We build robot lines that spot-weld aluminium car bodies, and we are buying servo spot welding guns for the deep joints around floors and sills.
The gun hangs under the robot's wrist and closes two water-cooled electrodes on the sheets.

1. Quantity: 150 guns a year.
2. Electrode force: 970 daN at the caps, on every spot.
3. Throat: 600 mm deep.
4. Opening at the caps: at least 280 mm. Full opening to shut in no more than 1.5 s.
5. Weld supply: 160 kVA, from our inverters at 600 V and 1,000 Hz. The gun carries its own transformer.
6. The robot's seventh-axis drive runs the gun: 400 V three-phase, 10 A at most, with a 24 V brake output. The robot program does the equalising.
7. Robot flange, on top of the gun: six M10 screws on a 125 mm circle, a 63 mm centring bore, and two 10 mm dowels on the same circle.
8. Mass: no more than 175 kg.
9. Envelope: 1,600 mm long, 300 mm wide, 750 mm high, sockets and couplings included.
10. Caps: ISO 5821 type F, 20 mm, 1:10 taper.
11. Cooling water: 6 bar, up to 40 l/min for the whole gun.
12. Weld current must not pass through bearings or into the robot. Spatter must not reach the works behind the throat.
13. With the power off, the gun stays as it stands.
14. The same frame should accept actuators of two other strokes later.
15. This is a premium production tool. Uptime counts for more than price, but bids will be compared.
16. Bidders should have a general machining, sheet-metal and assembly shop, with the usual suppliers of castings, forgings, extrusions, plastics, rubber, heat treatment and plating.

---

**What 970 daN at the end of a 600 mm throat asks**

With room for a pivot behind the throat, the caps stand 676 mm ahead of it. The squeeze makes 9.7 kN × 0.676 m = 6.56 kNm, in the moving arm and in the fixed one. This moment sizes the pins, arms and drive. Current and heat size the copper.

**Layout**

| Choice | Taken | Set aside, and why |
|---|---|---|
| Closing motion | Scissor: upper arm swings on a pivot | Straight slide over the caps: 280 mm of opening, a unit at least 280 long above it and 241 of arm below the weld make 801 mm; the limit is 750 |
| Transformer | Under the actuator, between two side plates | Behind it: about 1,790 mm long. Beside it: 125 + 100 + two 15 mm plates + two 24 mm cheeks = 303 mm wide |
| Lever height | Actuator 253 mm above the pivot | 90 mm more, the height limit: thrust falls to 19 kN, but the stroke grows to 165 mm, so the motor does the same work in a taller, heavier frame |
| Drive | Roller screw inside a hollow motor | Motor beside the screw, with a belt: a second 100 mm body doesn't fit the 82 mm under the flange, and a belt wears |

The robot equalises, so the frame bolts straight to the flange.

**Thrust, lead and speed**

- The rod must push 9.7 × 676 / 253 = 25.9 kN.
- A 5 mm lead at 0.8 efficiency would need 25.8 Nm. A 2.5 mm lead needs 12.9 Nm, and a 92 × 140 mm frameless motor is rated at 13.4 Nm.
- Rated thrust is 13.4 × 2π × 0.8 / 0.0025 = 26.9 kN. When worn caps let the rod run 12 mm further, the lever shortens to 251 mm and the need rises to 26.1 kN.
- The drive's limit of 1.25 times rated gives 33.7 kN, under the screw's 35 kN. A screw better than 0.83 would pass that, so the limit must be set from measured thrust.
- The price is speed: 3,000 rpm gives 125 mm/s, so the 122 mm stroke takes 0.98 s plus ramps.

Two matched angular contact bearings take the thrust. The actuator hangs on two trunnion pins, because the rod tilts as the lever swings. A steel insert in each side plate has three bores 35 mm apart, for the other strokes. A 3 Nm brake holds the arm at rest, which asks about 0.1 Nm.

**Holding the arms without letting current through**

Each arm sits on two cross pins. The fixed arm's pins are 96 mm apart, so the front one carries 9.7 × 724 / 96 = 73 kN. At 32 mm diameter and in a close fit, the pin alone sees 73.2 kN × 90 mm / 8 over 3,217 mm³ = 256 MPa. Quenched and tempered 42CrMo4 takes about 300 MPa pulsating. The moving arm's pins carry up to 53 kN at 26 mm, which gives 270 MPa.

A steel bush round each pin spreads the load along a 2 mm laminate sleeve in the arm. Laminate sheets, 3 mm thick, part the arms from levers and spacers.

The side plate has only 5.5 mm of metal ahead of the front pin's hole. The pin therefore passes the plate freely and bears in two 32 mm steel spacers, whose ears hang on the pivot pin.

That load sets the pivot pin's size. At 30 mm its bending would reach about 335 MPa if the plates bear at their middles. At 35 mm it is 335 × (30 / 35)³ = 211 MPa, under the 300 MPa that the steel takes.

**Electrode holders**

The cap stands 217 mm ahead of the clamp's mouth. On a 58 mm shank that is 9.7 kN × 217 mm / 19,100 mm³ = 110 MPa, and the tapering neck sees about 115 MPa. CuCr1Zr that is bent soft and then aged yields at about 270 MPa. Bent on R99, a 62 mm bar stretches 31 % at its outside, which aged bar doesn't stand. So ageing follows bending, and all fits are cut last. The water bore is drilled while the bar is straight.

**Current and heat**

The bought transformer gives 8.8 kA thermal. Laminated copper of 1,280 mm² carries 6.9 A/mm². A loop of foils flexes with the upper arm, and a laminated link lets the fixed arm spring without loading the rectifier. Flat joints are silver plated, each with two M12 on conical washers.

Both arms' terminals are water-cooled. The upper one clamps the shunt's head and lies in the upper cap's return, so it needs no circuit of its own. The shunt's hottest place is estimated at 90 °C; a heat run must confirm it.

**Pieces at 150 a year**

Dies for forged or cast arms would serve only 150 of each a year, and a casting gives away the strength of 7075. So plates and arms are milled.

| Pieces | Material | Process and what it asks |
|---|---|---|
| Arms | aluminium 7075-T6 | milled from block on both sides; pockets with 4 mm floor fillets |
| Side plates, levers | aluminium 7075-T6 | cut blanks, milled; pin bores in one set-up |
| Cheeks, deck, cross beam | aluminium 6061-T6 | milled; cheeks bear only at pads and foot |
| Flange plate, arm spacers, trunnion inserts | steel C45 | milled |
| Pins, bushes | 42CrMo4 | turned; pivot, trunnion and rod pins hardened and ground |
| Holders | copper (CuCr1Zr) | bent, aged, turned and milled |
| Terminals; plus bar | copper | milled; bent from flat bar |
| Insulating sheets, sleeves and posts | phenolic laminate | routed or turned |
| Manifold, water blocks | brass C360 | milled, cross-drilled |
| Motor case | aluminium 6063-T6 | extruded, bored from both ends |
| Front head, rear housing | aluminium 6061-T6 | turned and milled, anodised |
| Clamp plates, strap | stainless 304 | laser-cut, tumbled; strap bent, two M6 studs welded to its back |
| Spatter flap; hose comb | silicone; acetal | laser-cut |

Bought: motor, screw, bearings, brake, encoder, transformer, laminated conductors, caps, valves, fittings and composite bushes.

**Hoses and leads**

A manifold under the transformer feeds four circuits: upper cap with upper terminal, lower cap, lower terminal, and transformer. A comb on the cross beam holds six long hoses and keeps the pull of the two flexing ones off their fittings. The feed of these two arches over the shunt into the upper arm; the return comes back from the upper terminal, beside the shunt. Motor and encoder plug in at the actuator's rear.

**Assembly and service**

The pins stand in the near side plate. Spacers, insulators, both arms and the transformer are threaded on or set in, and the far plate closes the frame. The shunt with its terminal, the actuator, cheeks, flange and manifold follow, then the spatter guard. The pivot's nut seats on its pin's shoulder, so it can't pinch the levers; shims set their end play. Caps come off their tapers, and a nipple on the push rod greases the screw.

**Check against the brief**

| Need | Verdict |
|---|---|
| 150 a year, general shop | the processes suit such a shop and its usual suppliers; machine hours for 3 guns a week must be worked out |
| 970 daN | to be tested: 26.1 kN needed at worst, 26.9 kN rated at 0.8 screw efficiency |
| 600 mm throat | met: 601 mm to the strap, whose flap hangs on studs welded to its back, as screw heads on its front would leave 598 mm; the soft flap reaches in to 531 mm, close to the lower arm |
| Opening 280 mm | met: about 316 mm |
| 1.5 s | met: 0.98 + 0.2 = 1.18 s with 0.2 s ramps, which ask under 5 Nm |
| 160 kVA, 600 V | met by the transformer; the conductors' heat is to be tested |
| Drive 400 V, 10 A | to be tested with the motor: 8 A rated, 10 A at the limit; the brake takes 0.5 A at 24 V |
| Robot flange, caps | met: six M10 and two 10 mm dowels on 125 mm, 63 mm spigot; caps F, 20 mm, 1:10 |
| 175 kg | met: 156 kg |
| Envelope 1,600 × 300 × 750 mm | met: about 1,450 × 255 × 660 mm |
| Water, 40 l/min at 6 bar | planned at 32 l/min; to be tested |
| Insulation, spatter | to be tested |
| Holds without power | missed in a full squeeze, which slackens, as 3 Nm holds only 7.5 kN at the rod; met for the arm at rest: 3 Nm against 0.1 Nm. Holding the squeeze takes 26.1 × 2.5 / 2π = 10.4 Nm, so a bigger brake, with a longer motor case and screw stub to take it: does the buyer need that? |
| Other strokes | met by the frame, with three trunnion bores; the other actuators aren't designed yet |
| Uptime | not shown: the 65 kN screw lasts (65 / 26.1)³ = 15 million turns at full thrust; the buyer's spots a day must turn that, and the bearings' life, into years |
| Price | not costed |

Weak spots, still open:

- The motor has only 3 % in hand at worn caps. At 0.7 screw efficiency a squeeze takes 14.7 Nm, above rated but under the drive's limit. The root-mean-square torque over the buyer's cycle, which sets the motor's heat, must be worked out; above 13.4 Nm, the motor must grow.
- Thrust bearings that aren't a matched pair would bring play or a harmful preload, so spares must be ordered in pairs too.

Open point, not yet in the model that follows:

- Brake: waits for the buyer's answer, and release with it.

design.py (build123d, millimetres) builds the pieces and their assembly, and ends with product, the parts list, where each made piece names the folder of its shop programs. Its other words: bodies: what moves as one, the first standing still; joins: how the copies of a body hold; joints: a tree, each at 0 in the pose drawn; stops: copies that meet at the end of a range; loops: pins that close a linkage; couples: gears, screws, belts and cables; cables: drawn only; order: each copy with the way it comes from, and how far; show: about six seconds of the product at work; stands: false if it is held, hung or bolted down; mounted: what a wall, door or bench holds; part_of: the larger machine; yearly: how many are made in a year; spec: the ratings, loads, sizes and flows of such a product; drives: what moves each axis; tools: tool points with their payload; unit: two parts of one bought reducer or screw. Part 1 of 4:

FILE: design.py
"""Heavy X-type servo spot welding gun: 600 mm throat, 970 daN, 160 kVA, top coupling.

The gun's frame has its origin on the main pivot: x to the rear, y to the far side, z up.
Outlines are (x, height) or (x, height, corner radius); widths across the gun count from its middle plane.
"""
import math
import re
from functools import cache

from build123d import *


# ---- Shop standards
PITCH = {3: 0.5, 4: 0.7, 5: 0.8, 6: 1, 8: 1.25, 10: 1.5, 12: 1.75}
CLEAR = {3: 3.4, 4: 4.5, 5: 5.5, 6: 6.6, 8: 9, 10: 11, 12: 13.5}
HEAD_ROOM = {4: 8, 5: 9.5, 6: 11, 8: 14, 10: 18, 12: 20}
G18, G14, G12 = (9.728, 0.907), (13.157, 1.337), (20.955, 1.814)  # ISO 228 pipe threads: diameter, pitch
PORT_DEPTH = 10
FINE = 1.5  # pitch of the fine threads
PLAY = 0.04  # taken off pins and spigots
PRESS = 0.08  # added to what is pressed in
LEAD_IN = 0.5
DOWEL_FLOAT = 1  # the rear dowel of each pair lies in a slot, free by this much each way along the pair's line
EDGE = 1  # chamfer on the plates
RING_DEPTH, RING_WIDTH = 1.5, 2.7  # grooves for O-rings of 2 mm cord
SHEET = 3  # insulation
PIVOT_HEIGHT = 241  # the lower arm's belly touches the floor

# ---- Axes
CAP_X = -676
AXIS_Z = 253  # actuator above the pivot
ROD_PIN = (-35, AXIS_Z)
TRUNNION_X = 250
STROKE = 122  # opens the arm 28 degrees
SCREW_LEAD, MOTOR_TORQUE, MOTOR_RPM, SCREW_YIELD = 2.5, 13.4, 3000, 0.8  # the rated torque gives the full weld force
OVERLOAD = 1.25  # the servo drive's current limit, which keeps the thrust within the screw's rating
WELD_FORCE = 9700

# ---- Side plates
SIDE_IN, SIDE_T = 80, 15
SIDE_OUT = SIDE_IN + SIDE_T
FRONT_X = -70
SIDE_OUTLINE = [(FRONT_X, -127, 18), (70, -127, 30), (100, -101, 40), (440, -101, 35), (490, -33, 35), (490, 150, 80), (428, 291, 25), (167, 291, 50), (FRONT_X, 54, 45)]
SIDE_OVALS = [((143, 32), 144, 70), ((50, 78), 50, 36)]  # centre, height, width
SIDE_PORTHOLE, SIDE_PORTHOLE_D = (294, 40), 100
PIVOT_D, ROOT_PIN_D, ARM_PIN_D, SPACER_D = 35, 32, 26, 46
PIVOT_FLOAT = 0.6  # the pivot's nut seats on its pin's shoulder, so that it can't pinch the levers
PIN_DRAW = 1.5  # the other pins are this much short, so that their nuts clamp the arms
ROOT_WASHER_T, ARM_WASHER_T = 8, 3  # under those nuts; they span the pins' bores
SHIM_T = 1  # picked from rings of 0.1 to 1 to set the levers' end play
ROOT_PINS = [(-48, -101), (48, -101)]
ROOT_PIN_PASS = ROOT_PIN_D + 1  # the front pin passes the side plates freely and bears in the steel spacers
PIVOT_KEEPER, KEEPER, ARM_KEEPER, KEEPER_NOTCH = 27, 24, 20.5, 7  # keeper screws above their pins; radius of the notch in the pin's head
SPACER_SCREWS = [(47, -40), (0, -117)]
STRAP_SCREWS = [(-47, 50), (-47, -42)]
ROW_Z = 137
CHEEK_BOLTS = [(277, ROW_Z), (213, 216), (360, 216)]
CHEEK_FRONT_BOLT = (213, ROW_Z)
DECK_BOLTS = [(340, ROW_Z), (400, ROW_Z)]
DECK_REAR_BOLT = (465, ROW_Z)
CHEEK_DOWELS = [(309, ROW_Z), (426, ROW_Z + 3)]
BEAM_Z = -85
BEAM_OUTER_BOLTS, BEAM_INNER_BOLTS = [(327, BEAM_Z), (417, BEAM_Z)], [(352, BEAM_Z), (392, BEAM_Z)]
LABEL_AT, LABEL_SIZE, LABEL_T = (73, 6), 50, 0.5

# ---- Robot bracket; its flange has the 125 circle of six M10, and the robot maker's own spigot and two dowels
FLANGE_X, FLANGE_Z, FLANGE_L, FLANGE_W, FLANGE_T = 268, 385, 148, 240, 18
ROBOT_PCD, ROBOT_SPIGOT, ROBOT_SPIGOT_H, ROBOT_DOWEL = 125, 63, 6, 10
DISC_D, DISC_T, DISC_PCD = 100, 8, 82
CHEEK_T, CHEEK_WALL = 24, 15
CHEEK_OUT = SIDE_OUT + CHEEK_T
CHEEK_IN = CHEEK_OUT - CHEEK_WALL
CHEEK_X, CHEEK_Z = FLANGE_X - FLANGE_L / 2, 126
CHEEK_OUTLINE = [(CHEEK_X, CHEEK_Z, 3), (444, CHEEK_Z, 8), (CHEEK_X + FLANGE_L, FLANGE_Z), (CHEEK_X, FLANGE_Z)]
CHEEK_SLOTS = [((272, 330), 76, 42), ((285, AXIS_Z), 126, 58)]  # centre, length, width
CHEEK_FOOT, CHEEK_PAD_R, CHEEK_SINK, CHEEK_SINK_D = 165, 21, 9, {10: 25, 12: 29}
CHEEK_MARK, CHEEK_MARK_D = (421, 149), 2.5  # a small blind hole by the rear dowel
CROSS_T, CROSS_H, CROSS_X, CROSS_SCREW_Z, CROSS_SCREW_Y = 15, 52, 66.5, 345, 50
SCREW_WAY_W, SCREW_WAY_DEPTH = 20, 4  # lets the heads of the robot's screws pass
FLANGE_EDGE_Y = CHEEK_OUT - CHEEK_WALL / 2
FLANGE_SCREW_X, FLANGE_DOWEL_X = (-48, -23, 23, 48), (-65, 65)
FLANGE_DOWEL_DEPTH = 14  # in the cheeks

# ---- Trunnion
TRUNNION_D, TRUNNION_PITCH, TRUNNION_CAP_D, TRUNNION_CAP_T, TRUNNION_L = 25, 35, 45, 7, 42
TRUNNION_SCREWS = [(x, y) for x in (-10, 10) for y in (-15, 15)]
TRUNNION_HOLE, TRUNNION_HOLE_D = (18, 0), 3
INSERT_R, INSERT_LIP, INSERT_LIP_T, INSERT_EAR, INSERT_EAR_R = 24, 2, 3, 31, 7
INSERT_AT = (TRUNNION_X + TRUNNION_PITCH, AXIS_Z)
YOKE_OUT, YOKE_IN, YOKE_H, YOKE_FRONT, YOKE_BASE, YOKE_CORNER, YOKE_FILLET = 78.1, 54, 74, -41, 8, 8, 5
YOKE_SEAT_L = YOKE_OUT - YOKE_IN + 1
YOKE_SCREWS = [(x, y) for x in (-36, 36) for y in (-22, 22)]

# ---- Actuator; stations run along its axis from the trunnion
BODY, BODY_R, TIE = 100, 9, 38
HEAD_S, CASE_S, TAIL_S, END_S = 28, 63, 305, 372
CASE_FLUTES = [(0, 26, 1.5), (-35, 10, 2), (35, 10, 2)]  # place on each face, width, depth
CASE_BORE, BEARING_OD, BEARING_W, STATOR_OD = 85, 90, 20, 92
TAIL_SEAT, TAIL_PLAY = STATOR_OD, 0.08  # the stator goes in from the rear, and the same bore centres the rear housing
NOSE_D, NOSE_L, HEAD_SPIGOT, HEAD_RECESS, HEAD_RECESS_L = 48, 7, 12, 76, 23
HEAD_GAP = 0.6  # under the head's flange, so that its screws clamp the bearings' outer rings
GUIDE_OD, GUIDE_FLANGE, GUIDE_LIP, GUIDE_L, SEAL_OD, SEAL_W, SEAL_SEAT = 36, 42, 4, 31, 33, 5, 6
BEARING_S = CASE_S + HEAD_SPIGOT
STACK_S, STACK_L, STATOR_ID, MAGNET_OD, END_TURN = 125, 140, 63, 61.8, 8
SLOTS, POLES, TOOTH_W, TOOTH_TIP, BACK_IRON = 12, 10, 8.5, 1, 4.5
TUBE_OD, TUBE_ID, TUBE_S, TUBE_END, STUB_D = 50, 38, 58, 266, 20
SPINDLE_D, DISC_SEAT_D, DISC_SEAT_S, SPINDLE_END = 15, 12, 364, 372  # carries the encoder's disc
NUT_SLOT, NUT_L, TAB_T, TAB_R = 6, 11, 1.25, 22.5  # lock nut KM10 and tab washer MB10 to DIN 981 and 5406
ROD_D, ROD_S, ROD_SHOULDER, ROD_THREAD = 25, -149, -115, 20
ROLLERS, ROLLER_D, ROLLER_PIN, ROLLER_S, ROLLER_L, CARRIER_T = 9, 7, 3, 70, 52, 4
TAIL_SPIGOT, TAIL_PLATE, TAIL_BULGE, TAIL_ROOM, TAIL_ROOM_L, TAIL_BEARING = 8, 13, 70, 60, 33, (17, 35, 10)
TAIL_FLOAT = 0.5  # each side of the rear bearing, as the case grows with heat
STUB_END = TAIL_S - TAIL_SPIGOT + TAIL_FLOAT
EARTH_STUD = (14, 17, END_S - TAIL_ROOM_L)  # on a masked seat
BRAKE_D, BRAKE_L, BRAKE_PCD, BRAKE_THREAD, BRAKE_SCREW_S, KEY_W, KEY_L = 60, 28, 51, 8, 326, 6, 14
BRAKE_S = TAIL_S - TAIL_SPIGOT - BRAKE_L
MOTOR_WAY, BRAKE_WAY, WAY_D = (-31, 11), (33, 0), 10  # ways for the leads
SOCKET_S, SOCKET_SIZE, SOCKET_SCREW, SOCKET_BARREL, SOCKET_BORE = 353, 35, 13.5, 25.4, 26  # MS3102 shell 18
ENCODER_D, ENCODER_L, ENCODER_PCD = 80, 28, 68
ENCODER_ROOM, ENCODER_SPIGOT, ENCODER_HUB_L, ENCODER_GAP = 52, 6, 12, 1
EYE_R, EYE_W, EYE_SEAT, EYE_SHOULDER, EYE_EDGE, EYE_BORE, ROD_PIN_D = 28, 34, 44, 26, 2, 39, 35
PUSH_D, PUSH_END = 32, 121
PUSH_FLATS, PUSH_FLATS_L = 27, 14  # for a spanner
NIPPLE_Z, NIPPLE_SEAT, NIPPLE_SPOT, GREASE_WAY = 71, 14.5, 12, 4  # on the far side; grease runs through both rods to the rollers
PIN_FLANGE_D, PIN_FLANGE_T, PIN_FLANGE_PCD, PIN_CAP_D, PIN_CAP_T, PIN_CAP_PCD = 62, 5, 50, 39, 7, 25

# ---- Levers and arms
ARM_HALF, ROOT_HALF, WEB_HALF, NOSE_HALF, FLOOR_R, ARM_EDGE = 45, 35, 8, 34, 4, 1.5
LEVER_IN, LEVER_T = ROOT_HALF + SHEET, 25
LEVER_OUT = LEVER_IN + LEVER_T
LEVER_ROUNDS = [(0, 0, 42), (52, 68, 22), (52, 146, 22), (*ROD_PIN, 35), (-50, 66, 20)]  # circles that the outline wraps
LEVER_WINDOW, LEVER_HOLE = ((-8, 113), 66), ((-15, 192), 40)  # centre, diameter
ARM_PINS, LEVER_BOLTS = [(-52, 157), (48, 71)], [(22, 158), (-56, 65)]
SLEEVE_WALL, BOLT_SLEEVE_D, BOLT_SLEEVE_HOLE = 2, 16, 16.5
ROOT_BUSH_D, ARM_BUSH_D, BUSH_SETBACK = 42, 34, 0.5  # steel cores that bend with the pins and spread their load along the insulating sleeves
ROOT_SEAT, ARM_SEAT = ROOT_BUSH_D + 2 * SLEEVE_WALL, ARM_BUSH_D + 2 * SLEEVE_WALL
LEVER_SHEET_OUTLINE = [(-72, 40, 6), (76, 40, 6), (76, 152, 10), (34, 178, 10), (-72, 178, 6)]
ROOT_SHEET_OUTLINE = [(-73, -55, 6), (-73, -130, 21), (73, -130, 21), (73, -55, 6)]
SPACER_ROUNDS = [(-52, -109, 18), (52, -109, 18), (52, -44, 18), (0, 0, 31), (-52, -44, 18)]
SPACER_T, SPACER_RELIEF = SIDE_IN - ARM_HALF - SHEET, [(-90, -52), (90, -52), (90, 50), (-90, 50)]
SPACER_EAR_T = SIDE_IN - SHIM_T - LEVER_OUT - 2.1  # leaves 0.1 of end play at the pivot bush's flange
NOSE_X, HOLDER_Z = -459, 152
UPPER_REAR_X, UPPER_STEP_X = 80, -76
THROAT_SIDE = [(-325, 92, 40), (-351, 97, 20), (-385, 110, 40), (NOSE_X, 110), (NOSE_X, 204)]  # both arms have this nose
UPPER_OUTLINE = [*THROAT_SIDE, (-300, 225, 150), (-161, 225, 60), (30, 178, 30), (UPPER_REAR_X, 150, 8), (UPPER_REAR_X, 43, 4), (-112, 43, 40), (-188, 92, 40)]
UPPER_NEAR_POCKETS = [[(-328, 110, 16), (-192, 110, 40), (-136, 76, 26), (-96, 88, 26), (-88, 135, 70), (-102, 186, 45), (-155, 208, 70), (-328, 208, 22)]]
UPPER_FAR_POCKETS = [[(-328, 110, 16), (-218, 110, 16), (-218, 208, 16), (-328, 208, 22)], [(-202, 110, 16), (-136, 76, 30), (-90, 88, 26), (-90, 188, 30), (-160, 208, 60), (-202, 208, 16)]]
NOSE_RELIEF = [(-480, 169), (-340, 169, 12), (-340, 260), (-480, 260)]
WINDOW = [(-328, 122, 12), (-252, 122, 12), (-252, 182, 12), (-328, 182, 12)]
FACET, FACET_END, FACET_R = 42.5, -351, 28  # the nose's two bevels: distance from the holder's axis, end, run-out
SLIT_W, SLIT_Z, SLIT_END, SLIT_SAW = 2, 175, -366, 125
CLAMP_BOLTS, JACK_HOLE, KEY_PIN, KEY_PIN_D = {8: (-446, 193), 10: (-413, 194)}, (-430, 194), (-360, 180), 10
LEAD_GROOVE, LEAD_GROOVE_W = (-334, 184), 6
HOSE_WAY_D, HOSE_WAY_Y, UPPER_WAY_Z, LOWER_WAYS_Z = 16, 22, 126, (-146, -166)
HOSE_TURN, HOSE_RISE, HOSE_MOUTH, HOSE_MOUTH_D, HOSE_MOUTH_L = (28, UPPER_WAY_Z), 45, 52, 20, 7  # the upper hoses turn up here and leave above the shunt
RIB_WAY, CROSS_WAY, RIB_WAY_D = ((-230, 29, 148), (3, -1, 0), 33), ((-252, -19, -149), (15, 8, 4), 84), 20  # start, direction, length
FOOT, FOOT_ANGLE, FOOT_BOLTS = (26, -190), 57, (46, 118)  # the lower arm's contact face, and its bolts along it


def foot(along, out=0):
    """A point of the side view, measured along and off the lower arm's contact face."""
    c, s = math.cos(math.radians(FOOT_ANGLE)), math.sin(math.radians(FOOT_ANGLE))
    return FOOT[0] + along * c + out * s, FOOT[1] + along * s - out * c


def flipped(points):
    """The same outline below the weld plane."""
    return [(p[0], -p[1], *p[2:]) for p in points]


LOWER_OUTLINE = [*flipped(THROAT_SIDE), (-250, -241, 150), (-65, -241, 60), FOOT, (*foot(135), 3), (75, -58, 15), (-55, -58, 30), (-172, -92, 150)]
LOWER_NEAR_POCKETS = [[(-328, -109, 16), (-218, -109, 16), (-218, -227, 18), (-328, -209, 16)],
                      [(-202, -110, 18), (-102, -110, 15), (-72, -152, 20), (-12, -152, 18), (-12, -186, 18), (-68, -222, 40), (-202, -222, 18)]]
LOWER_FAR_POCKETS = [[(-328, -109, 16), (-95, -109, 20), (-62, -134, 20), (-12, -134, 12), (-12, -186, 18), (-68, -223, 40), (-240, -223, 100), (-328, -209, 16)]]
TAIL_RELIEF = [(6, -133, 12), (6, -230), (120, -230), (120, -133)]
ROOT_RELIEF = [(UPPER_STEP_X, 20), (120, 20), (120, 240), (UPPER_STEP_X, 240)]
# outline, pockets of the near and the far side, reliefs with their distance from the middle, window
UPPER_ARM = (UPPER_OUTLINE, UPPER_NEAR_POCKETS, UPPER_FAR_POCKETS, [(NOSE_RELIEF, NOSE_HALF), (ROOT_RELIEF, ROOT_HALF)], WINDOW)
LOWER_ARM = (LOWER_OUTLINE, LOWER_NEAR_POCKETS, LOWER_FAR_POCKETS, [(flipped(NOSE_RELIEF), NOSE_HALF), (TAIL_RELIEF, ROOT_HALF)], flipped(WINDOW))

# ---- Electrode holders; caps to ISO 5821 F, 20 x 22, taper 1:10
SHANK_D, SHANK_L, BLEND_R = 58, 110, 10
HOLDER_SLOPE, KNEE_X, KNEE_R, ELBOW_R = 26, -57, 70, 38
HOLDER_R, COLLAR_L = (29.5, 27, 15, 12.5), 3  # at the shoulder, knee, elbow and tip
TIP_X = CAP_X - NOSE_X
CAP_D, CAP_L, CAP_TAPER_D, TAPER_FROM, TAPER_TO, TAPER_FILLET = 20, 22, 15, 27, 12, 2
CHAMBER_D, CHAMBER_L, FUNNEL_D = 28, 40, 20
HOLDER_BORE, BORE_SLOPE, BORE_KNEE_X, BORE_BEND = 10, 19, -46, 99  # the bar is drilled through before it is bent
COOLING_D, COOLING_BORE, COOLING_END, COOLING_MITRE = 7, 5, 11.5, 30  # the mitre keeps the cap's floor from closing the tube
COOLING_THREAD, COOLING_STUD, FERRULE_L, FERRULE_SEAT = (8, 1), 8, 13, 3
SENSE_X, SENSE_FLAT, SENSE_FLAT_W = -21, 27.5, 20
KEY_FLAT = KEY_PIN[1] - HOLDER_Z - KEY_PIN_D / 2 - PLAY  # slides under the key pin until its end stops there
JOINER_FLAT = KEY_FLAT - 0.5
JOINER_D, JOINER_L, JOINER_SPIGOT, JOINER_PORT, JOINER_PCD, JOINER_WAY = 49, 41, 12, 14.5, 39, 5.5

# ---- Water
BLOCK_OUTLINE = [(0, -34, 1), (78, -34, 1), (78, 20, 1), (22, 48, 8), (0, 26, 10)]
BLOCK_T, BLOCK_PORT_Z, BLOCK_REAR_PORT, BLOCK_SCREWS, BLOCK_LINK = 34, 14, (78, -24), [(7, -27), (71, 1)], (10, 36)
BLOCK_WAY_D, BLOCK_WAY_L, BLOCK_LINK_L = 8, 48, 82
UPPER_BLOCK, LOWER_BLOCK = (-190, HOLDER_Z), (-175, -169)
MANIFOLD_X, MANIFOLD_TOP, MANIFOLD = 576, -81, (80, 160, 60)
FEED_GALLERY, RETURN_GALLERY, GALLERY_L = (27, -18), (48, -40), 145  # from the block's front top edge
FEED_ROW, RETURN_ROW = -15, -45
STRAIGHT_Y, ELBOW_Y_PORTS, DRAIN_Y = (-16, 16), (-40, 44), -62
FEED_VALVE_Y, RETURN_VALVE_Y = -31, 31  # each handle swings past the other valve
MANIFOLD_BOLTS = [(65, -50), (65, 50)]
CARRIER, POST_D, POST_L = (74, 116, 15), 18, 30
FITTING_L, LONG_FITTING_L, SHORT_FITTING_L, HOLDER_FITTING_L = 24, 44, 17, 32
# where the hoses pass the comb on the cross beam, as (y, z): feed and return of each circuit
UPPER_LANES, LOWER_LANES, TERMINAL_LANES = ((71, -46), (-71, -61)), ((16, -106), (0, -106)), ((-56, -48), (71, -61))
COMB_T, COMB_SCREWS = 5, [(-30, BEAM_Z), (30, BEAM_Z)]
COMB_OUTLINE = [(-79, -38, 4), (-79, -97, 4), (-10, -97, 3), (-10, -115, 5), (26, -115, 5), (26, -97, 3), (79, -97, 4), (79, -38, 4), (60, -38, 4), (60, -73, 6), (-46, -73, 6), (-46, -38, 4)]
ELBOW_H, TALL_ELBOW_H, ELBOW_REACH, HOSE_D = 18, 38, 30, 10

# ---- Transformer and conductors
TRAFO_X, TRAFO_Z, TRAFO = 365, 44, (289, 125, 160)
TRAFO_TOP, TRAFO_BOTTOM = TRAFO_Z + TRAFO[2] / 2, TRAFO_Z - TRAFO[2] / 2
MOUNT_X, MOUNT_Y = (415, 590), (-35, 35)
CASE_HOLES_X, CASE_HOLES_Z = (408, 583), (TRAFO_Z - 68, TRAFO_Z + 68)  # M6, in both sides
POLE_X, POLE_W, PLUS_Z, MINUS_Z = 304, 100, (38.5, 120), (-32, 36.5)
POLE_PORTS = [(338, -14), (338, 14)]
DECK_X, DECK_T, DECK_HOLE, DECK_HOLE_D = (325, 612), 20, 535, 40
BEAM_X, BEAM_T, BEAM_POST_D = (312, 432), 25, 25
CUP_D, CUP_H, CUP_FLOOR, CUP_STEM, CUP_BORE, CUP_WASHER_T = 22, 17, 4, 13, 18.4, 1.6
BAR_W, BAR_T, BAR_BEND = 70, 20, 30
PLUS_BAR, PLUS_BOLT_Z = (222, 40, 40 + BAR_T, 120), 100  # front, underside, top of the leg, top of the flange
RETURN_LINK, MINUS_BOLT_Z, LINK_BOLT_X = (104, -87, -87 + BAR_T, 28), 8, 124
TERMINAL_T, TERMINAL_FACE, TERMINAL_PORT = 50, 127, foot(19, 21)
TERMINAL_STEP = (foot(TERMINAL_FACE)[1] - RETURN_LINK[1]) / math.cos(math.radians(FOOT_ANGLE))
TERMINAL_OUTLINE = [FOOT, (*foot(0, 20), 6), (*foot(26, TERMINAL_T), 10), (*foot(150, TERMINAL_T), 10), (foot(150, TERMINAL_T)[0], RETURN_LINK[1]),
                    (*foot(TERMINAL_FACE, TERMINAL_STEP), 10), foot(TERMINAL_FACE)]
SHUNT_W, SHUNT_T, SHUNT_ARM_Z, SHUNT_BOTTOM = 64, 20, 105, -7  # the loop's bottom with the gun shut
SHUNT_BEND, SHUNT_LEAN, SHUNT_TAIL = 5, 8, 1  # the foot is formed this far past square, which keeps the loop wide when the arm is open
CLAMP_PLATE, CLAMP_Y, CONTACT_THREAD, CONICAL_T = (40, SHUNT_W, 6), (-17, 17), 24, 3  # each flat joint has a plate or a terminal, two M12 and conical washers
CLAMP_HOLES = [(0, y) for y in CLAMP_Y]
UPPER_TERMINAL_T, UPPER_TERMINAL_Z, LEAD_OFF_R, TERMINAL_TOP_R = 26, (77, 150), 8, 2  # the foils bend away round its lower edge
OUTLET_Z, TERMINAL_WAY_D = 88, 8  # its water runs down between the bolts and out at the near side
UPPER_TERMINAL_X = UPPER_REAR_X + SHUNT_T + UPPER_TERMINAL_T / 2
SHUNT_BAR_X = PLUS_BAR[0] + CLAMP_PLATE[0] / 2
GUARD_X, GUARD_SCREWS, GUARD_POST_D, GUARD_POST_BORE, GUARD_POST_L = (104, 200), [(188, -20), (188, 20)], 12, 6, 22  # the screws lie behind the loop's lowest point
LINK_SOLID_L = GUARD_X[1] - RETURN_LINK[0]  # the return link's front end is press-welded all along the guard, and takes its threads

# ---- Spatter guard
STRAP_T, STRAP_R, STRAP_Z, STRAP_WING = 2, 2, (-22, 20), [(-66, -22), (-55, -51, 8), (-39, -51, 7), (-39, 59, 7), (-55, 59, 8), (-66, 20)]
FLAP_T, FLAP_W, FLAP_R, FLAP_STUD_Y, FLAP_STUD_Z, FLAP_STUD_L = 3, 184, 16, (-67, 67), -1, 16  # M6 studs, welded to the strap's back so that nothing stands into the throat
FLAP_LOWER, FLAP_UPPER = (-24, 60, 74), (21, 86, 34)  # where the bend starts, its angle, the straight after it

X, Y, Z = Vector(1, 0, 0), Vector(0, 1, 0), Vector(0, 0, 1)
UP, DOWN = (Align.CENTER, Align.CENTER, Align.MIN), (Align.CENTER, Align.CENTER, Align.MAX)
CUT = Mode.SUBTRACT


# ======== Features that many pieces share
def spot(at, way, across=None):
    """A place whose z axis points along way."""
    way = Vector(way).normalized()
    across = Vector(across or (Y if abs(way.X) > 0.9 else X))
    return Plane(Vector(at), across - way * across.dot(way), way).location


def level(points, z):
    return Locations(*[(p[0], p[1], z) for p in points])


def circle_of(diameter, count, start=0):
    return [tuple(Vector(diameter / 2, 0).rotate(Axis.Z, start + 360 * k / count))[:2] for k in range(count)]


def rounded(points, plane=Plane.XY):
    """A polygon whose corners take the radii given with them."""
    if sum(a[0] * b[1] - a[1] * b[0] for a, b in zip(points, [*points[1:], points[0]])) < 0:
        points = points[::-1]
    with BuildSketch(plane) as shape:
        Polygon(*[p[:2] for p in points], align=None)
        for x, y, radius in (p for p in points if len(p) == 3):
            fillet(shape.vertices().sort_by_distance((x, y, 0))[0], radius)
    return shape.sketch


def wrapped(circles):
    """The outline of a band laid anticlockwise round circles (x, y, radius)."""
    normals = [math.atan2(b[1] - a[1], b[0] - a[0]) - math.acos((a[2] - b[2]) / math.dist(a[:2], b[:2])) for a, b in zip(circles, [*circles[1:], circles[0]])]
    corners = []
    for (x, y, r), before, after in zip(circles, [normals[-1], *normals], normals):
        half = (after - before) % math.tau / 2
        corners.append((x + r * math.cos(before + half) / math.cos(half), y + r * math.sin(before + half) / math.cos(half), r))
    return rounded(corners)


def turned(points):
    """Revolves a half section (radius, z) about z."""
    revolve(rounded(points, Plane.XZ), Axis.Z)


def break_faces(part, size, faces=(0, -1)):
    """Chamfers all edges of the lowest and highest face."""
    levels = part.edges().group_by(Axis.Z)
    chamfer([edge for k in faces for edge in levels[k]], size)


def drilled(d, depth):
    Cylinder(d / 2, depth, align=DOWN, mode=CUT)


def pointed(d, depth, angle=118):
    """A blind hole with the drill's point."""
    drilled(d, depth)
    with Locations((0, 0, -depth)):
        Cone(0, d / 2, d / 2 / math.tan(math.radians(angle / 2)), align=DOWN, mode=CUT)


def tapped(d, depth, pitch=None):
    """A blind thread, with its core hole three pitches deeper."""
    pitch = pitch or PITCH[d]
    drilled(round(d - pitch, 1), depth + 3 * pitch)
    drilled(d, depth)


def port(thread=G14, depth=PORT_DEPTH):
    tapped(thread[0], depth, thread[1])


def sunk(screw, depth, sink):
    """Clearance hole and counterbore for a socket cap screw."""
    drilled(CLEAR[screw], depth)
    drilled(HEAD_ROOM[screw], sink)


def seat(d, depth, through=False):
    """An H7 bore with a lead-in at each mouth."""
    drilled(d, depth)
    Cone(d / 2, d / 2 + LEAD_IN, LEAD_IN, align=DOWN, mode=CUT)
    if through:
        with Locations((0, 0, -depth)):
            Cone(d / 2 + LEAD_IN, d / 2, LEAD_IN, align=UP, mode=CUT)


def dowel_slot(d, angle=0):
    """Takes the second dowel of a pair, which only keeps the joint from turning."""
    with BuildSketch() as slot:
        SlotCenterToCenter(2 * DOWEL_FLOAT, d + PLAY, rotation=angle)
    return slot.sketch


def ring_groove(bore, z):
    """The O-ring groove of a spigot that enters this bore."""
    revolve(rounded([(bore / 2 - RING_DEPTH, z - RING_WIDTH / 2), (bore / 2 + 1, z - RING_WIDTH / 2), (bore / 2 + 1, z + RING_WIDTH / 2), (bore / 2 - RING_DEPTH, z + RING_WIDTH / 2)], Plane.XZ), Axis.Z, mode=CUT)


def hexagon(flats, z0, z1, mode=Mode.ADD, sides=6):
    with BuildSketch(Plane.XY.offset(z0)) as shape:
        RegularPolygon(flats / 2, sides, major_radius=False, rotation=0 if sides == 6 else 180 / sides)
    extrude(shape.sketch, z1 - z0, mode=mode)


def block(x, y, z, mode=Mode.ADD):
    """A box from its extents."""
    with Locations((sum(x) / 2, sum(y) / 2, sum(z) / 2)):
        Box(abs(x[1] - x[0]), abs(y[1] - y[0]), abs(z[1] - z[0]), mode=mode)


def span(size):
    return -size / 2, size / 2


def sleeve(outside, bore, length, edge=LEAD_IN):
    with BuildPart() as part:
        Cylinder(outside / 2, length, align=UP)
        Cylinder(bore / 2, length, align=UP, mode=CUT)
        if edge:
            break_faces(part, edge)
    return part.part


# ======== Frame
@cache
def make_side_plate():
    with BuildPart() as plate:
        with BuildSketch():
            add(rounded(SIDE_OUTLINE))
            for centre, height, width in SIDE_OVALS:
                with Locations(centre):
                    SlotOverall(height, width, rotation=90, mode=CUT)
            with Locations(SIDE_PORTHOLE):
                Circle(SIDE_PORTHOLE_D / 2, mode=CUT)
            with Locations(INSERT_AT):
                SlotCenterToCenter(2 * TRUNNION_PITCH, 2 * INSERT_R, mode=CUT)
        extrude(amount=SIDE_T)
        break_faces(plate, EDGE)
        for d, points in ((PIVOT_D, [(0, 0)]), (ROOT_PIN_D, ROOT_PINS[1:])):
            with level(points, SIDE_T):
                seat(d, SIDE_T, through=True)
        threads = {6: STRAP_SCREWS + INSERT_SCREWS, 8: KEEPERS, 10: CHEEK_BOLTS, 12: [CHEEK_FRONT_BOLT]}
        passes = {CLEAR[8]: SPACER_SCREWS, CLEAR[10]: DECK_BOLTS + BEAM_INNER_BOLTS, CLEAR[12]: [DECK_REAR_BOLT, *BEAM_OUTER_BOLTS], ROOT_PIN_PASS: ROOT_PINS[:1]}
        for d, points in (*threads.items(), *passes.items(), (10, CHEEK_DOWELS[:1])):
            with level(points, SIDE_T):
                drilled(d, SIDE_T)
        extrude(side_dowel_slot(), SIDE_T, mode=CUT)
    return plate.part


def side_dowel_slot():
    front, rear = map(Vector, CHEEK_DOWELS)
    return Pos(rear) * dowel_slot(10, X.get_angle(rear - front))


KEEPERS = [(0, PIVOT_KEEPER), *[(x, z + KEEPER) for x, z in ROOT_PINS]]
INSERT_SCREWS = [(INSERT_AT[0], AXIS_Z + side * INSERT_EAR) for side in (-1, 1)]
CHEEK_SCREWS = [(FLANGE_X + side * CROSS_X, CROSS_SCREW_Z) for side in (-1, 1)]


def cheek_relief():
    with BuildSketch() as relief:
        with Locations((FLANGE_X, CHEEK_FOOT)):
            Rectangle(3 * FLANGE_L, FLANGE_Z - CHEEK_FOOT + 20, align=(Align.CENTER, Align.MIN))
        with Locations(*CHEEK_BOLTS[1:]):
            Circle(CHEEK_PAD_R, mode=CUT)
    return relief.sketch


CHEEK_PASSES = ((10, CHEEK_BOLTS + DECK_BOLTS), (12, [CHEEK_FRONT_BOLT]))


def cheek_seats():
    """Those of the bottom row run out at the edge."""
    with BuildSketch() as seats:
        for screw, points in CHEEK_PASSES:
            for x, z in points:
                with Locations((x, z)):
                    Circle(CHEEK_SINK_D[screw] / 2)
                    if z == ROW_Z:
                        Rectangle(CHEEK_SINK_D[screw], 24, align=(Align.CENTER, Align.MAX))
    return seats.sketch


def cheek_top(x):
    """A place on the top edge, this far behind the flange's centre."""
    return spot((FLANGE_X + x, FLANGE_Z, CHEEK_T - CHEEK_WALL / 2), Y)


@cache
def make_near_cheek():
    """Its inner face is relieved, so that it bears on the side plate only at the bolts."""
    with BuildPart() as cheek:
        with BuildSketch():
            add(rounded(CHEEK_OUTLINE))
            for centre, length, width in CHEEK_SLOTS:
                with Locations(centre):
                    SlotOverall(length, width, mode=CUT)
        extrude(amount=CHEEK_T)
        break_faces(cheek, EDGE, faces=(-1,))
        extrude(cheek_relief(), CHEEK_T - CHEEK_WALL, mode=CUT)
        extrude(Pos(0, 0, CHEEK_T) * cheek_seats(), -CHEEK_SINK, mode=CUT)
        for screw, points in CHEEK_PASSES:
            with level(points, CHEEK_T):
                drilled(CLEAR[screw], CHEEK_T)
        with level(CHEEK_DOWELS, CHEEK_T):
            drilled(10, CHEEK_T)
        with level(CHEEK_DOWELS[:1], CHEEK_T):
            drilled(HEAD_ROOM[10], 4)
        with level([CHEEK_MARK], CHEEK_T):
            pointed(CHEEK_MARK_D, 5, 140)
        with level(CHEEK_SCREWS, CHEEK_T):
            sunk(8, CHEEK_T, 8)
        with Locations(*map(cheek_top, FLANGE_SCREW_X)):
            tapped(8, 19)
        front, rear = map(cheek_top, FLANGE_DOWEL_X)
        with Locations(front):
            pointed(8, FLANGE_DOWEL_DEPTH, 140)
        extrude(rear * dowel_slot(8), -FLANGE_DOWEL_DEPTH, mode=CUT)
    return cheek.part


@cache
def make_far_cheek():
    with BuildPart() as cheek:
        add(make_near_cheek())
        mirror(about=Plane.XY, mode=Mode.REPLACE)
    return cheek.part


FLANGE_SCREWS = [(x, side * FLANGE_EDGE_Y) for x in FLANGE_SCREW_X for side in (-1, 1)] + [(a * CROSS_X, b * CROSS_SCREW_Y) for a in (-1, 1) for b in (-1, 1)]
FLANGE_DOWELS = [(x, side * FLANGE_EDGE_Y) for x in FLANGE_DOWEL_X for side in (-1, 1)]
ROBOT_SCREWS, ROBOT_DOWELS, DISC_SCREWS = circle_of(ROBOT_PCD, 6, 30), circle_of(ROBOT_PCD, 2), circle_of(DISC_PCD, 3)


@cache
def make_flange_plate():
    with BuildPart() as flange:
        Box(FLANGE_L, FLANGE_W, FLANGE_T, align=UP)
        chamfer(flange.edges().filter_by(Axis.Z), EDGE)
        with Locations((0, 0, FLANGE_T)):
            seat(DISC_D, DISC_T)
        with level(DISC_SCREWS, FLANGE_T):
            drilled(5, FLANGE_T)
        with level(FLANGE_SCREWS, FLANGE_T):
            sunk(8, FLANGE_T, 9)
        spare = [p for k, p in enumerate(circle_of(ROBOT_PCD, 6)) if k % 3]  # for a robot clocked 30 degrees on
        for d, points in ((8, FLANGE_DOWELS), (ROBOT_DOWEL, ROBOT_DOWELS), (CLEAR[10], ROBOT_SCREWS + spare)):
            with level(points, FLANGE_T):
                drilled(d, FLANGE_T)
        with Locations(*[spot((x, y, 0), -Z) for x, y in ROBOT_SCREWS]):
            drilled(HEAD_ROOM[10], 10.5)
    return flange.part


@cache
def make_centring_disc():
    rim, spigot, top = (DISC_D - PLAY) / 2, (ROBOT_SPIGOT - PLAY) / 2, DISC_T + ROBOT_SPIGOT_H
    with BuildPart() as disc:
        turned([(0, 0), (rim - 1, 0), (rim, 1), (rim, DISC_T), (spigot, DISC_T), (spigot, top - 1), (spigot - 1, top), (0, top)])
        with level(DISC_SCREWS, DISC_T):
            sunk(5, DISC_T, 5)
    return disc.part


SCREW_WAYS_Y = (-ROBOT_PCD / 4, ROBOT_PCD / 4)


@cache
def make_cross_plate():
    with BuildPart() as plate:
        Box(CROSS_T, 2 * CHEEK_IN, CROSS_H, align=DOWN)
        with Locations(*[(0, side * CROSS_SCREW_Y, 0) for side in (-1, 1)]):
            tapped(8, 19)
        with Locations(*[spot((0, side * CHEEK_IN, CROSS_SCREW_Z - FLANGE_Z), Y * side) for side in (-1, 1)]):
            tapped(8, 21)
        with Locations(*[(CROSS_T / 2, y, 0) for y in SCREW_WAYS_Y]):
            Box(2 * SCREW_WAY_DEPTH, SCREW_WAY_W, CROSS_H, align=DOWN, mode=CUT)
    return plate.part


@cache
def make_trunnion_insert():
    """Three bores suit actuators of three strokes."""
    top, bores = INSERT_LIP_T, [(k * TRUNNION_PITCH, 0) for k in (-1, 0, 1)]
    with BuildPart() as insert:
        with BuildSketch():
            SlotCenterToCenter(2 * TRUNNION_PITCH, 2 * INSERT_R - PLAY)
        extrude(amount=-SIDE_T)
        break_faces(insert, LEAD_IN, faces=(0,))
        with BuildSketch() as lip:
            SlotCenterToCenter(2 * TRUNNION_PITCH, 2 * (INSERT_R + INSERT_LIP))
            SlotCenterToCenter(2 * INSERT_EAR, 2 * INSERT_EAR_R, rotation=90)
            fillet([v for v in lip.vertices() if abs(v.X) < 10 and abs(abs(v.Y) - INSERT_R - INSERT_LIP) < 0.01], 4.5)
        extrude(amount=top)
        with level(bores, top):
            seat(TRUNNION_D, top + SIDE_T, through=True)
            with Locations(*TRUNNION_SCREWS):
                tapped(5, 11)
        with level([(0, -INSERT_EAR), (0, INSERT_EAR)], top):
            drilled(CLEAR[6], top)
    return insert.part


@cache
def make_trunnion_pin():
    r, cap = (TRUNNION_D - PLAY) / 2, TRUNNION_CAP_D / 2
    with BuildPart() as pin:
        turned([(0, -TRUNNION_L), (r - 1, -TRUNNION_L), (r, 1 - TRUNNION_L), (r, 0), (cap, 0), (cap, TRUNNION_CAP_T - LEAD_IN), (cap - LEAD_IN, TRUNNION_CAP_T), (0, TRUNNION_CAP_T)])
        with level(TRUNNION_SCREWS, TRUNNION_CAP_T):
            drilled(CLEAR[5], TRUNNION_CAP_T)
        with Locations((0, 0, TRUNNION_CAP_T)):
            tapped(6, 12)  # for a puller
        with level([TRUNNION_HOLE], TRUNNION_CAP_T):
            drilled(TRUNNION_HOLE_D, TRUNNION_CAP_T)
    return pin.part


@cache
def make_arm_spacer():
    """Its ear hangs on the pivot pin, so that the fixed arm's moment passes the side plate's weak corner by; it fits either side."""
    with BuildPart() as spacer:
        extrude(wrapped(SPACER_ROUNDS), SPACER_T)
        recess(SPACER_RELIEF, 1, SPACER_EAR_T)
        with level(ROOT_PINS, SPACER_T):
            seat(ROOT_PIN_D, SPACER_T, through=True)
        with Locations((0, 0, SPACER_EAR_T)):
            seat(PIVOT_D, SPACER_EAR_T, through=True)
        with level({(side * x, z) for x, z in SPACER_SCREWS for side in (-1, 1)}, SPACER_T):
            drilled(8, SPACER_T)
    return spacer.part


def cut_sheet(outline, holes, thick=SHEET):
    with BuildPart() as sheet:
        with BuildSketch():
            add(rounded(outline))
            for centre, d in holes:
                with Locations(centre):
                    Circle(d / 2, mode=CUT)
        extrude(amount=thick)
    return sheet.part


@cache
def make_root_insulator():
    return cut_sheet(ROOT_SHEET_OUTLINE, [(p, ROOT_PIN_D + 0.5) for p in ROOT_PINS])


@cache
def make_lever_insulator():
    return cut_sheet(LEVER_SHEET_OUTLINE, [LEVER_WINDOW, *[(p, ARM_PIN_D + 0.5) for p in ARM_PINS], *[(p, CLEAR[10]) for p in LEVER_BOLTS]])

def keeper_pin(d, plain, thread, pitch, length, head, flats, head_t, keeper):
    """A fitted pin with a nut at its far end; a screw in the notch of its head keeps it from turning."""
    r, neck, root = (d - PLAY) / 2, -plain, thread / 2 - 0.7 * pitch
    with BuildPart() as pin:
        turned([(0, -length), (root, -length), (thread / 2, 0.7 * pitch - length), (thread / 2, neck - 4), (root, neck - 4), (root, neck), (r - LEAD_IN, neck), (r, neck + LEAD_IN),
                (r, 0), (head / 2, 0), (head / 2, head_t - LEAD_IN), (head / 2 - LEAD_IN, head_t), (0, head_t)])
        for side in (-1, 1):
            block((side * flats / 2, side * head), span(head), (0, head_t), CUT)
        with Locations((0, keeper, head_t)):
            drilled(2 * KEEPER_NOTCH, head_t)
        with Locations((0, 0, head_t)):
            tapped(8, 14)  # for a puller
    return pin.part


# diameter, plain length, thread, pitch, length, head, flats, head's height, keeper screw
PIVOT_PIN = (PIVOT_D, 2 * SIDE_OUT + PIVOT_FLOAT, 24, FINE, 209, 46, 38, 10, PIVOT_KEEPER)
ROOT_PIN = (ROOT_PIN_D, 2 * SIDE_OUT - PIN_DRAW, 20, FINE, 225, 40, 33, 10, KEEPER)
ARM_PIN = (ARM_PIN_D, 2 * LEVER_OUT - PIN_DRAW, 20, FINE, 141, 30, 27, 8, ARM_KEEPER)


@cache
def make_pivot_pin():
    return keeper_pin(*PIVOT_PIN)


@cache
def make_root_pin():
    return keeper_pin(*ROOT_PIN)


@cache
def make_arm_pin():
    return keeper_pin(*ARM_PIN)


@cache
def make_root_sleeve():
    return sleeve(ROOT_SEAT - PLAY, ROOT_BUSH_D, 2 * ARM_HALF)


@cache
def make_root_bush():
    return sleeve(ROOT_BUSH_D - PLAY, ROOT_PIN_D, 2 * (ARM_HALF - BUSH_SETBACK))


@cache
def make_arm_sleeve():
    return sleeve(ARM_SEAT - PLAY, ARM_BUSH_D, 2 * ROOT_HALF)


@cache
def make_arm_bush():
    return sleeve(ARM_BUSH_D - PLAY, ARM_PIN_D, 2 * (ROOT_HALF - BUSH_SETBACK))


@cache
def make_bolt_sleeve():
    return sleeve(BOLT_SLEEVE_D, CLEAR[10], 2 * ROOT_HALF - 0.5, 0)


@cache
def make_rating_plate():
    with BuildPart() as plate:
        with BuildSketch():
            RectangleRounded(LABEL_SIZE, LABEL_SIZE, 1)
        extrude(amount=LABEL_T)
    return plate.part


STRAP_X = FRONT_X - FLAP_T


@cache
def make_strap():
    out, front, r = SIDE_OUT + STRAP_T, STRAP_X - STRAP_T, STRAP_R
    back = STRAP_WING[0][0]
    with BuildPart() as strap:
        band = [(back, -out), (front, -out, r + STRAP_T), (front, out, r + STRAP_T), (back, out), (back, SIDE_OUT), (STRAP_X, SIDE_OUT, r), (STRAP_X, -SIDE_OUT, r), (back, -SIDE_OUT)]
        extrude(rounded(band, Plane.XY.offset(STRAP_Z[0])), STRAP_Z[1] - STRAP_Z[0])
        for y in (SIDE_OUT, -out):
            extrude(rounded(STRAP_WING, Plane.XZ.offset(y)), STRAP_T)
        with Locations(*[(x, 0, z) for x, z in STRAP_SCREWS]):
            Cylinder(CLEAR[6] / 2, 2 * out, rotation=(90, 0, 0), mode=CUT)
        with Locations(*[spot((STRAP_X, y, FLAP_STUD_Z), X) for y in FLAP_STUD_Y]):
            Cylinder(3, FLAP_STUD_L, align=UP)
    return strap.part


@cache
def make_spatter_flap():
    """Drawn as it lies between the arms."""
    def leg(start, angle, straight, way, radius):
        """Corner and end of one face of a leg."""
        a, centre = math.radians(angle), STRAP_X - FLAP_R
        end = (centre + radius * math.cos(a) - straight * math.sin(a), start + way * (radius * math.sin(a) + straight * math.cos(a)))
        return [(centre + radius, start + way * radius * math.tan(a / 2), radius), end]
    with BuildPart() as flap:
        inner, outer = FLAP_R, FLAP_R + FLAP_T
        section = leg(*FLAP_LOWER, -1, inner) + leg(*FLAP_LOWER, -1, outer)[::-1] + leg(*FLAP_UPPER, 1, outer) + leg(*FLAP_UPPER, 1, inner)[::-1]
        extrude(rounded(section, Plane.XZ), FLAP_W / 2, both=True)
        with Locations(*[spot((STRAP_X, y, FLAP_STUD_Z), -X) for y in FLAP_STUD_Y]):
            drilled(CLEAR[6], FLAP_T)
    return flap.part


# ======== Arms; their z is across the gun, positive to the near side
def recess(outline, side, floor):
    """A pocket in one side of an arm, down to floor from the middle plane, with a fillet at its foot."""
    with BuildPart() as room:
        extrude(rounded(outline, Plane.XY.offset(side * floor)), ARM_HALF, dir=Z * side)
        fillet(room.edges().group_by(Axis.Z)[0 if side > 0 else -1], FLOOR_R)
    add(room.part, mode=CUT)


def pocketed(outline, near, far, reliefs, window):
    with BuildPart() as arm:
        extrude(rounded(outline), ARM_HALF, both=True)
        for side, pockets in ((1, near), (-1, far)):
            for pocket in pockets:
                recess(pocket, side, WEB_HALF)
            for relief, floor in reliefs:
                recess(relief, side, floor)
        break_faces(arm, ARM_EDGE)
        extrude(rounded(window), WEB_HALF + FLOOR_R, both=True, mode=CUT)
    return arm.part


@cache
def upper_arm_blank():
    return pocketed(*UPPER_ARM)


@cache
def lower_arm_blank():
    return pocketed(*LOWER_ARM)


FACET_OUTLINE = [(NOSE_X - 20, FACET), (FACET_END, FACET, FACET_R), (FACET_END, 100), (NOSE_X - 20, 100)]


def facet(up, side):
    """The section of what one bevel of the nose takes away."""
    outward = Vector(0, -up, side).normalized()
    return rounded(FACET_OUTLINE, Plane((0, up * HOLDER_Z, 0), X, X.cross(outward)))


def nose(up):
    """The slit clamp for a holder; up is 1 on the upper arm and -1 on the lower."""
    for side in (-1, 1):
        extrude(facet(up, side), 70, both=True, mode=CUT)
    with Locations(spot((NOSE_X, up * HOLDER_Z, 0), -X)):
        seat(SHANK_D, WINDOW[0][0] + WINDOW[0][2] - NOSE_X)
    for d, (x, z) in (*[(CLEAR[m], p) for m, p in CLAMP_BOLTS.items()], (KEY_PIN_D, KEY_PIN)):
        with Locations((x, up * z, NOSE_HALF)):
            drilled(d, 2 * NOSE_HALF)
    with Locations((JACK_HOLE[0], up * JACK_HOLE[1], NOSE_HALF)):
        drilled(CLEAR[8], 18)
        tapped(8, NOSE_HALF + 2)  # a dog-point screw in this thread spreads the clamp
    with BuildSketch() as slit:
        with Locations((SLIT_END - 75, up * (SLIT_Z + SLIT_SAW / 2))):
            SlotCenterToCenter(150, SLIT_SAW)
    extrude(slit.sketch, SLIT_W / 2, both=True, mode=CUT)
    x, z = LEAD_GROOVE
    block((x - 12, x + 12), (up * z - LEAD_GROOVE_W / 2, up * z + LEAD_GROOVE_W / 2), (-ARM_HALF, LEAD_GROOVE_W - ARM_HALF), CUT)


def in_arm(x, y, z):
    """A point or direction of the gun in an arm's own coordinates."""
    return Vector(x, z, -y)


def slanted_way(start, along, length):
    with Locations(spot(in_arm(*start), -in_arm(*along))):
        pointed(RIB_WAY_D, length)


RISE_WAY, RISE_L = X.rotate(Axis.Z, HOSE_RISE), HOSE_MOUTH + 18


def rising(along):
    """A point of the side view on the ways by which the hoses leave the upper arm."""
    return tuple(Vector(HOSE_TURN) + RISE_WAY * along)[:2]


@cache
def make_upper_arm():
    with BuildPart() as arm:
        add(upper_arm_blank())
        nose(1)
        with level(ARM_PINS, ROOT_HALF):
            seat(ARM_SEAT, 2 * ROOT_HALF, through=True)
        with level(LEVER_BOLTS, ROOT_HALF):
            drilled(BOLT_SLEEVE_HOLE, 2 * ROOT_HALF)
        centre, d = LEVER_WINDOW
        with Locations(*[spot((*centre, side * ROOT_HALF), Z * side) for side in (-1, 1)]):
            drilled(d, ROOT_HALF - WEB_HALF)
        with level([(UPPER_BLOCK[0] + x, UPPER_BLOCK[1] + z) for x, z in BLOCK_SCREWS], WEB_HALF):
            tapped(5, 11)
        with Locations(*[spot((UPPER_REAR_X, SHUNT_ARM_Z, y), X) for y in CLAMP_Y]):
            tapped(12, CONTACT_THREAD)
        with Locations(*[spot((UPPER_REAR_X, UPPER_WAY_Z, side * HOSE_WAY_Y), X) for side in (-1, 1)]):
            drilled(HOSE_WAY_D, 174)
        with Locations(*[spot((*rising(HOSE_MOUTH), side * HOSE_WAY_Y), RISE_WAY) for side in (-1, 1)]):
            drilled(HOSE_WAY_D, RISE_L)
            pointed(HOSE_MOUTH_D, HOSE_MOUTH_L)
        slanted_way(*RIB_WAY)
    return arm.part


@cache
def make_lower_arm():
    with BuildPart() as arm:
        add(lower_arm_blank())
        nose(-1)
        with level(ROOT_PINS, ARM_HALF):
            seat(ROOT_SEAT, 2 * ARM_HALF, through=True)
        front, rear = [spot((LOWER_BLOCK[0] + x, LOWER_BLOCK[1] - z, -WEB_HALF), -Z) for x, z in BLOCK_SCREWS]
        with Locations(front):
            tapped(5, 11)
        with Locations(rear):
            drilled(5, 2 * WEB_HALF)
        with Locations(*[spot((*foot(along), 0), FOOT_NORMAL) for along in FOOT_BOLTS]):
            tapped(12, 20)
        with Locations(*[spot((70, z, -HOSE_WAY_Y), X) for z in LOWER_WAYS_Z]):
            drilled(HOSE_WAY_D, 92)
        slanted_way(*CROSS_WAY)
    return arm.part


FOOT_NORMAL = Vector(foot(0, 1)) - Vector(FOOT)
ARM_KEEPERS = [(x, z + ARM_KEEPER) for x, z in ARM_PINS]
PIN_FLANGE_SCREWS, PIN_CAP_SCREWS = circle_of(PIN_FLANGE_PCD, 6, 30), circle_of(PIN_CAP_PCD, 3)


@cache
def make_lever():
    with BuildPart() as lever:
        with BuildSketch():
            add(wrapped(LEVER_ROUNDS))
            for centre, d in (LEVER_WINDOW, LEVER_HOLE):
                with Locations(centre):
                    Circle(d / 2, mode=CUT)
        extrude(amount=LEVER_T)
        break_faces(lever, EDGE)
        for d, points in ((PIVOT_D + 4, [(0, 0)]), (ROD_PIN_D, [ROD_PIN]), (ARM_PIN_D, ARM_PINS)):
            with level(points, LEVER_T):
                seat(d, LEVER_T, through=True)
        for d, points in ((CLEAR[10], LEVER_BOLTS), (8, ARM_KEEPERS), (5, [(ROD_PIN[0] + x, ROD_PIN[1] + z) for x, z in PIN_FLANGE_SCREWS])):
            with level(points, LEVER_T):
                drilled(d, LEVER_T)
    return lever.part


# ======== Electrode holders; the origin lies on the shank's axis, at the shoulder
BLEND_L = math.sqrt(BLEND_R ** 2 - (BLEND_R - HOLDER_R[0] + (SHANK_D - PLAY) / 2) ** 2)


def holder_corners(knee_x, slope):
    return Vector(knee_x, 0), Vector(TIP_X, (TIP_X - knee_x) * math.tan(math.radians(slope)))


def holder_legs(start, end, knee_x, slope, bends):
    """The three straights of a centre line from this x to this height over the weld plane, with these radii at knee and elbow."""
    (knee, elbow), way = holder_corners(knee_x, slope), (-X).rotate(Axis.Z, slope)
    first, second = [radius * math.tan(math.radians(turn / 2)) for radius, turn in zip(bends, (slope, 90 - slope))]
    return [(X * start, knee + X * first), (knee + way * first, elbow - way * second), (elbow - Y * second, Vector(TIP_X, end - HOLDER_Z))]


def bore_legs(stock=0):
    return holder_legs(SHANK_L + stock, TAPER_TO - stock, BORE_KNEE_X, BORE_SLOPE, [BORE_BEND] * 2)


NECK_LEGS = holder_legs(-BLEND_L, TAPER_FROM + COLLAR_L, KNEE_X, HOLDER_SLOPE, (KNEE_R, ELBOW_R))


def bent_rod(legs, radii, bends, slope, mode=Mode.ADD):
    """Straight or tapered legs, and the two bends between them."""
    for (start, end), r0, r1 in zip(legs, radii, radii[1:]):
        with Locations(spot(start, end - start, Z.cross(end - start))):
            if r0 == r1:
                Cylinder(r0, (end - start).length, align=UP, mode=mode)
            else:
                Cone(r0, r1, (end - start).length, align=UP, mode=mode)
    for (start, end), r, bend, angle in zip(legs, radii[1:], bends, (slope, 90 - slope)):
        inward = Z.cross(end - start).normalized()
        with BuildSketch(Plane(end, inward, end - start)) as section:
            Circle(r)
        revolve(section.sketch, Axis(end + inward * bend, Z), angle, mode=mode)


def taper_r(z):
    return (CAP_TAPER_D + (z - CAP_L) / 10) / 2


JOINER_SCREWS, KEY_END = circle_of(JOINER_PCD, 2, 60), KEY_PIN[0] - NOSE_X - KEY_PIN_D / 2


@cache
def make_holder():
    """One piece, without a step or a joint where it is bent hardest: the shank bears 110 MPa at the clamp's mouth."""
    shank, tip, collar = (SHANK_D - PLAY) / 2, HOLDER_R[-1], TAPER_FROM + COLLAR_L
    with BuildPart() as holder:
        bent_rod(NECK_LEGS, HOLDER_R, (KNEE_R, ELBOW_R), HOLDER_SLOPE)
        with BuildSketch():
            with BuildLine():
                Polyline((-BLEND_L, HOLDER_R[0]), (-BLEND_L, 0), (SHANK_L, 0), (SHANK_L, shank - EDGE), (SHANK_L - EDGE, shank), (0, shank))
                RadiusArc((0, shank), (-BLEND_L, HOLDER_R[0]), BLEND_R)
            make_face()
        revolve(axis=Axis.X)
        half = [(0, TAPER_TO), (taper_r(TAPER_TO), TAPER_TO), (taper_r(TAPER_FROM), TAPER_FROM, TAPER_FILLET), (tip, TAPER_FROM), (tip, collar), (0, collar)]
        revolve(rounded(half, Plane.XY.shift_origin((TIP_X, -HOLDER_Z))), Axis(X * TIP_X, Y))
        bent_rod(bore_legs(), [HOLDER_BORE / 2] * 4, [BORE_BEND] * 2, BORE_SLOPE, CUT)
        with Locations(JOINER_AT):
            seat(CHAMBER_D, CHAMBER_L)
            pointed(FUNNEL_D, CHAMBER_L, 140)
            with Locations(*JOINER_SCREWS):
                tapped(5, 11)
        block((KEY_END, SHANK_L), (KEY_FLAT, SHANK_D), span(SHANK_D), CUT)
        block((SENSE_X - SENSE_FLAT_W / 2, SENSE_X + SENSE_FLAT_W / 2), (SENSE_FLAT, SHANK_D), span(SHANK_D), CUT)
        with Locations(spot((SENSE_X, SENSE_FLAT, 0), Y)):
            tapped(4, 9)
    return holder.part


JOINER_WAYS = [(Vector(side * JOINER_WAY, 0, -JOINER_SPIGOT), Vector(side, 0, 6).normalized()) for side in (-1, 1)]
JOINER_RING_Z, JOINER_WAY_D, JOINER_WAY_L = -6, 6, 42
JOINER_AT, FEED_MOUTH = spot((SHANK_L, 0, 0), X, -Z), spot(JOINER_WAYS[1][0], -JOINER_WAYS[1][1])


@cache
def make_holder_connector():
    """One port feeds the tube that runs to the cap, the other drains the room round it."""
    r, spigot = JOINER_D / 2, (CHAMBER_D - PLAY) / 2
    with BuildPart() as joiner:
        turned([(0, -JOINER_SPIGOT), (spigot - 1, -JOINER_SPIGOT), (spigot, 1 - JOINER_SPIGOT), (spigot, 0), (r, 0), (r, JOINER_L - LEAD_IN), (r - LEAD_IN, JOINER_L), (0, JOINER_L)])
        ring_groove(CHAMBER_D, JOINER_RING_Z)
        block(span(JOINER_D), (JOINER_FLAT, r), (0, JOINER_L), CUT)
        with level([(-JOINER_PORT, 0), (JOINER_PORT, 0)], JOINER_L):
            port()
        with level(JOINER_SCREWS, JOINER_L):
            drilled(CLEAR[5], JOINER_L)
        with Locations(*[spot(at - way, -way) for at, way in JOINER_WAYS]):
            drilled(JOINER_WAY_D, JOINER_WAY_L + 1)
        with Locations(FEED_MOUTH * Pos(0, 0, 1)):
            tapped(COOLING_THREAD[0], COOLING_STUD + 2, COOLING_THREAD[1])
    return joiner.part


@cache
def make_water_block():
    link = Vector(-1, 1, 0).normalized()
    with BuildPart() as body:
        extrude(rounded(BLOCK_OUTLINE), BLOCK_T)
        with Locations(spot((0, 0, BLOCK_PORT_Z), -X)):
            port()
            pointed(BLOCK_WAY_D, BLOCK_WAY_L)
        with Locations(spot((*BLOCK_REAR_PORT, BLOCK_PORT_Z), X)):
            port()
        with Locations(spot((*BLOCK_LINK, BLOCK_PORT_Z), link)):
            port(G18)
            pointed(BLOCK_WAY_D, BLOCK_LINK_L)
        with level(BLOCK_SCREWS, BLOCK_T):
            sunk(5, BLOCK_T, 8)
    return body.part


@cache
def make_manifold():
    """The origin lies in the middle of its front top edge."""
    length, width, height = MANIFOLD
    with BuildPart() as manifold:
        block((0, length), span(width), (-height, 0))
        chamfer(manifold.edges().filter_by(Axis.Z), EDGE)
        with Locations(*[spot((x, -width / 2, z), -Y) for x, z in (FEED_GALLERY, RETURN_GALLERY)]):
            port(G12, 13)
            drilled(round(G12[0] - G12[1], 1), GALLERY_L)
        for row, gallery, valve in ((RETURN_ROW, RETURN_GALLERY, RETURN_VALVE_Y), (FEED_ROW, FEED_GALLERY, FEED_VALVE_Y)):
            for thread, bore, places in ((G14, 8, STRAIGHT_Y + ELBOW_Y_PORTS), (G18, 6, (DRAIN_Y,))):
                with Locations(*[spot((0, y, row), -X) for y in places]):
                    port(thread)
                    drilled(bore, gallery[0])
            with Locations(spot((length, valve, gallery[1]), X)):
                port(G12, 14)
                drilled(15, length - gallery[0])
        with Locations(*[spot((x, y, -height), -Z) for x, y in MANIFOLD_BOLTS]):
            sunk(8, height, 9)
    return manifold.part


@cache
def make_manifold_carrier():
    length, width, thick = CARRIER
    with BuildPart() as carrier:
        block((0, length), span(width), (0, thick))
        chamfer(carrier.edges().filter_by(Axis.Z), EDGE)
        with Locations(*[spot((MOUNT_X[1] - MANIFOLD_X, y, 0), -Z) for y in MOUNT_Y]):
            sunk(8, thick, 9)
        with level(MANIFOLD_BOLTS, thick):
            drilled(8, thick)
    return carrier.part


@cache
def make_manifold_post():
    return sleeve(POST_D, CLEAR[8], POST_L)


# ======== Transformer mounts and conductors
def edge_threads(points, z, d, depth):
    """Threads in both edges of a plate that spans the side plates."""
    with Locations(*[spot((x, side * SIDE_IN, z), Y * side) for x, _ in points for side in (-1, 1)]):
        tapped(d, depth)


MOUNTS = [(x, y) for x in MOUNT_X for y in MOUNT_Y]
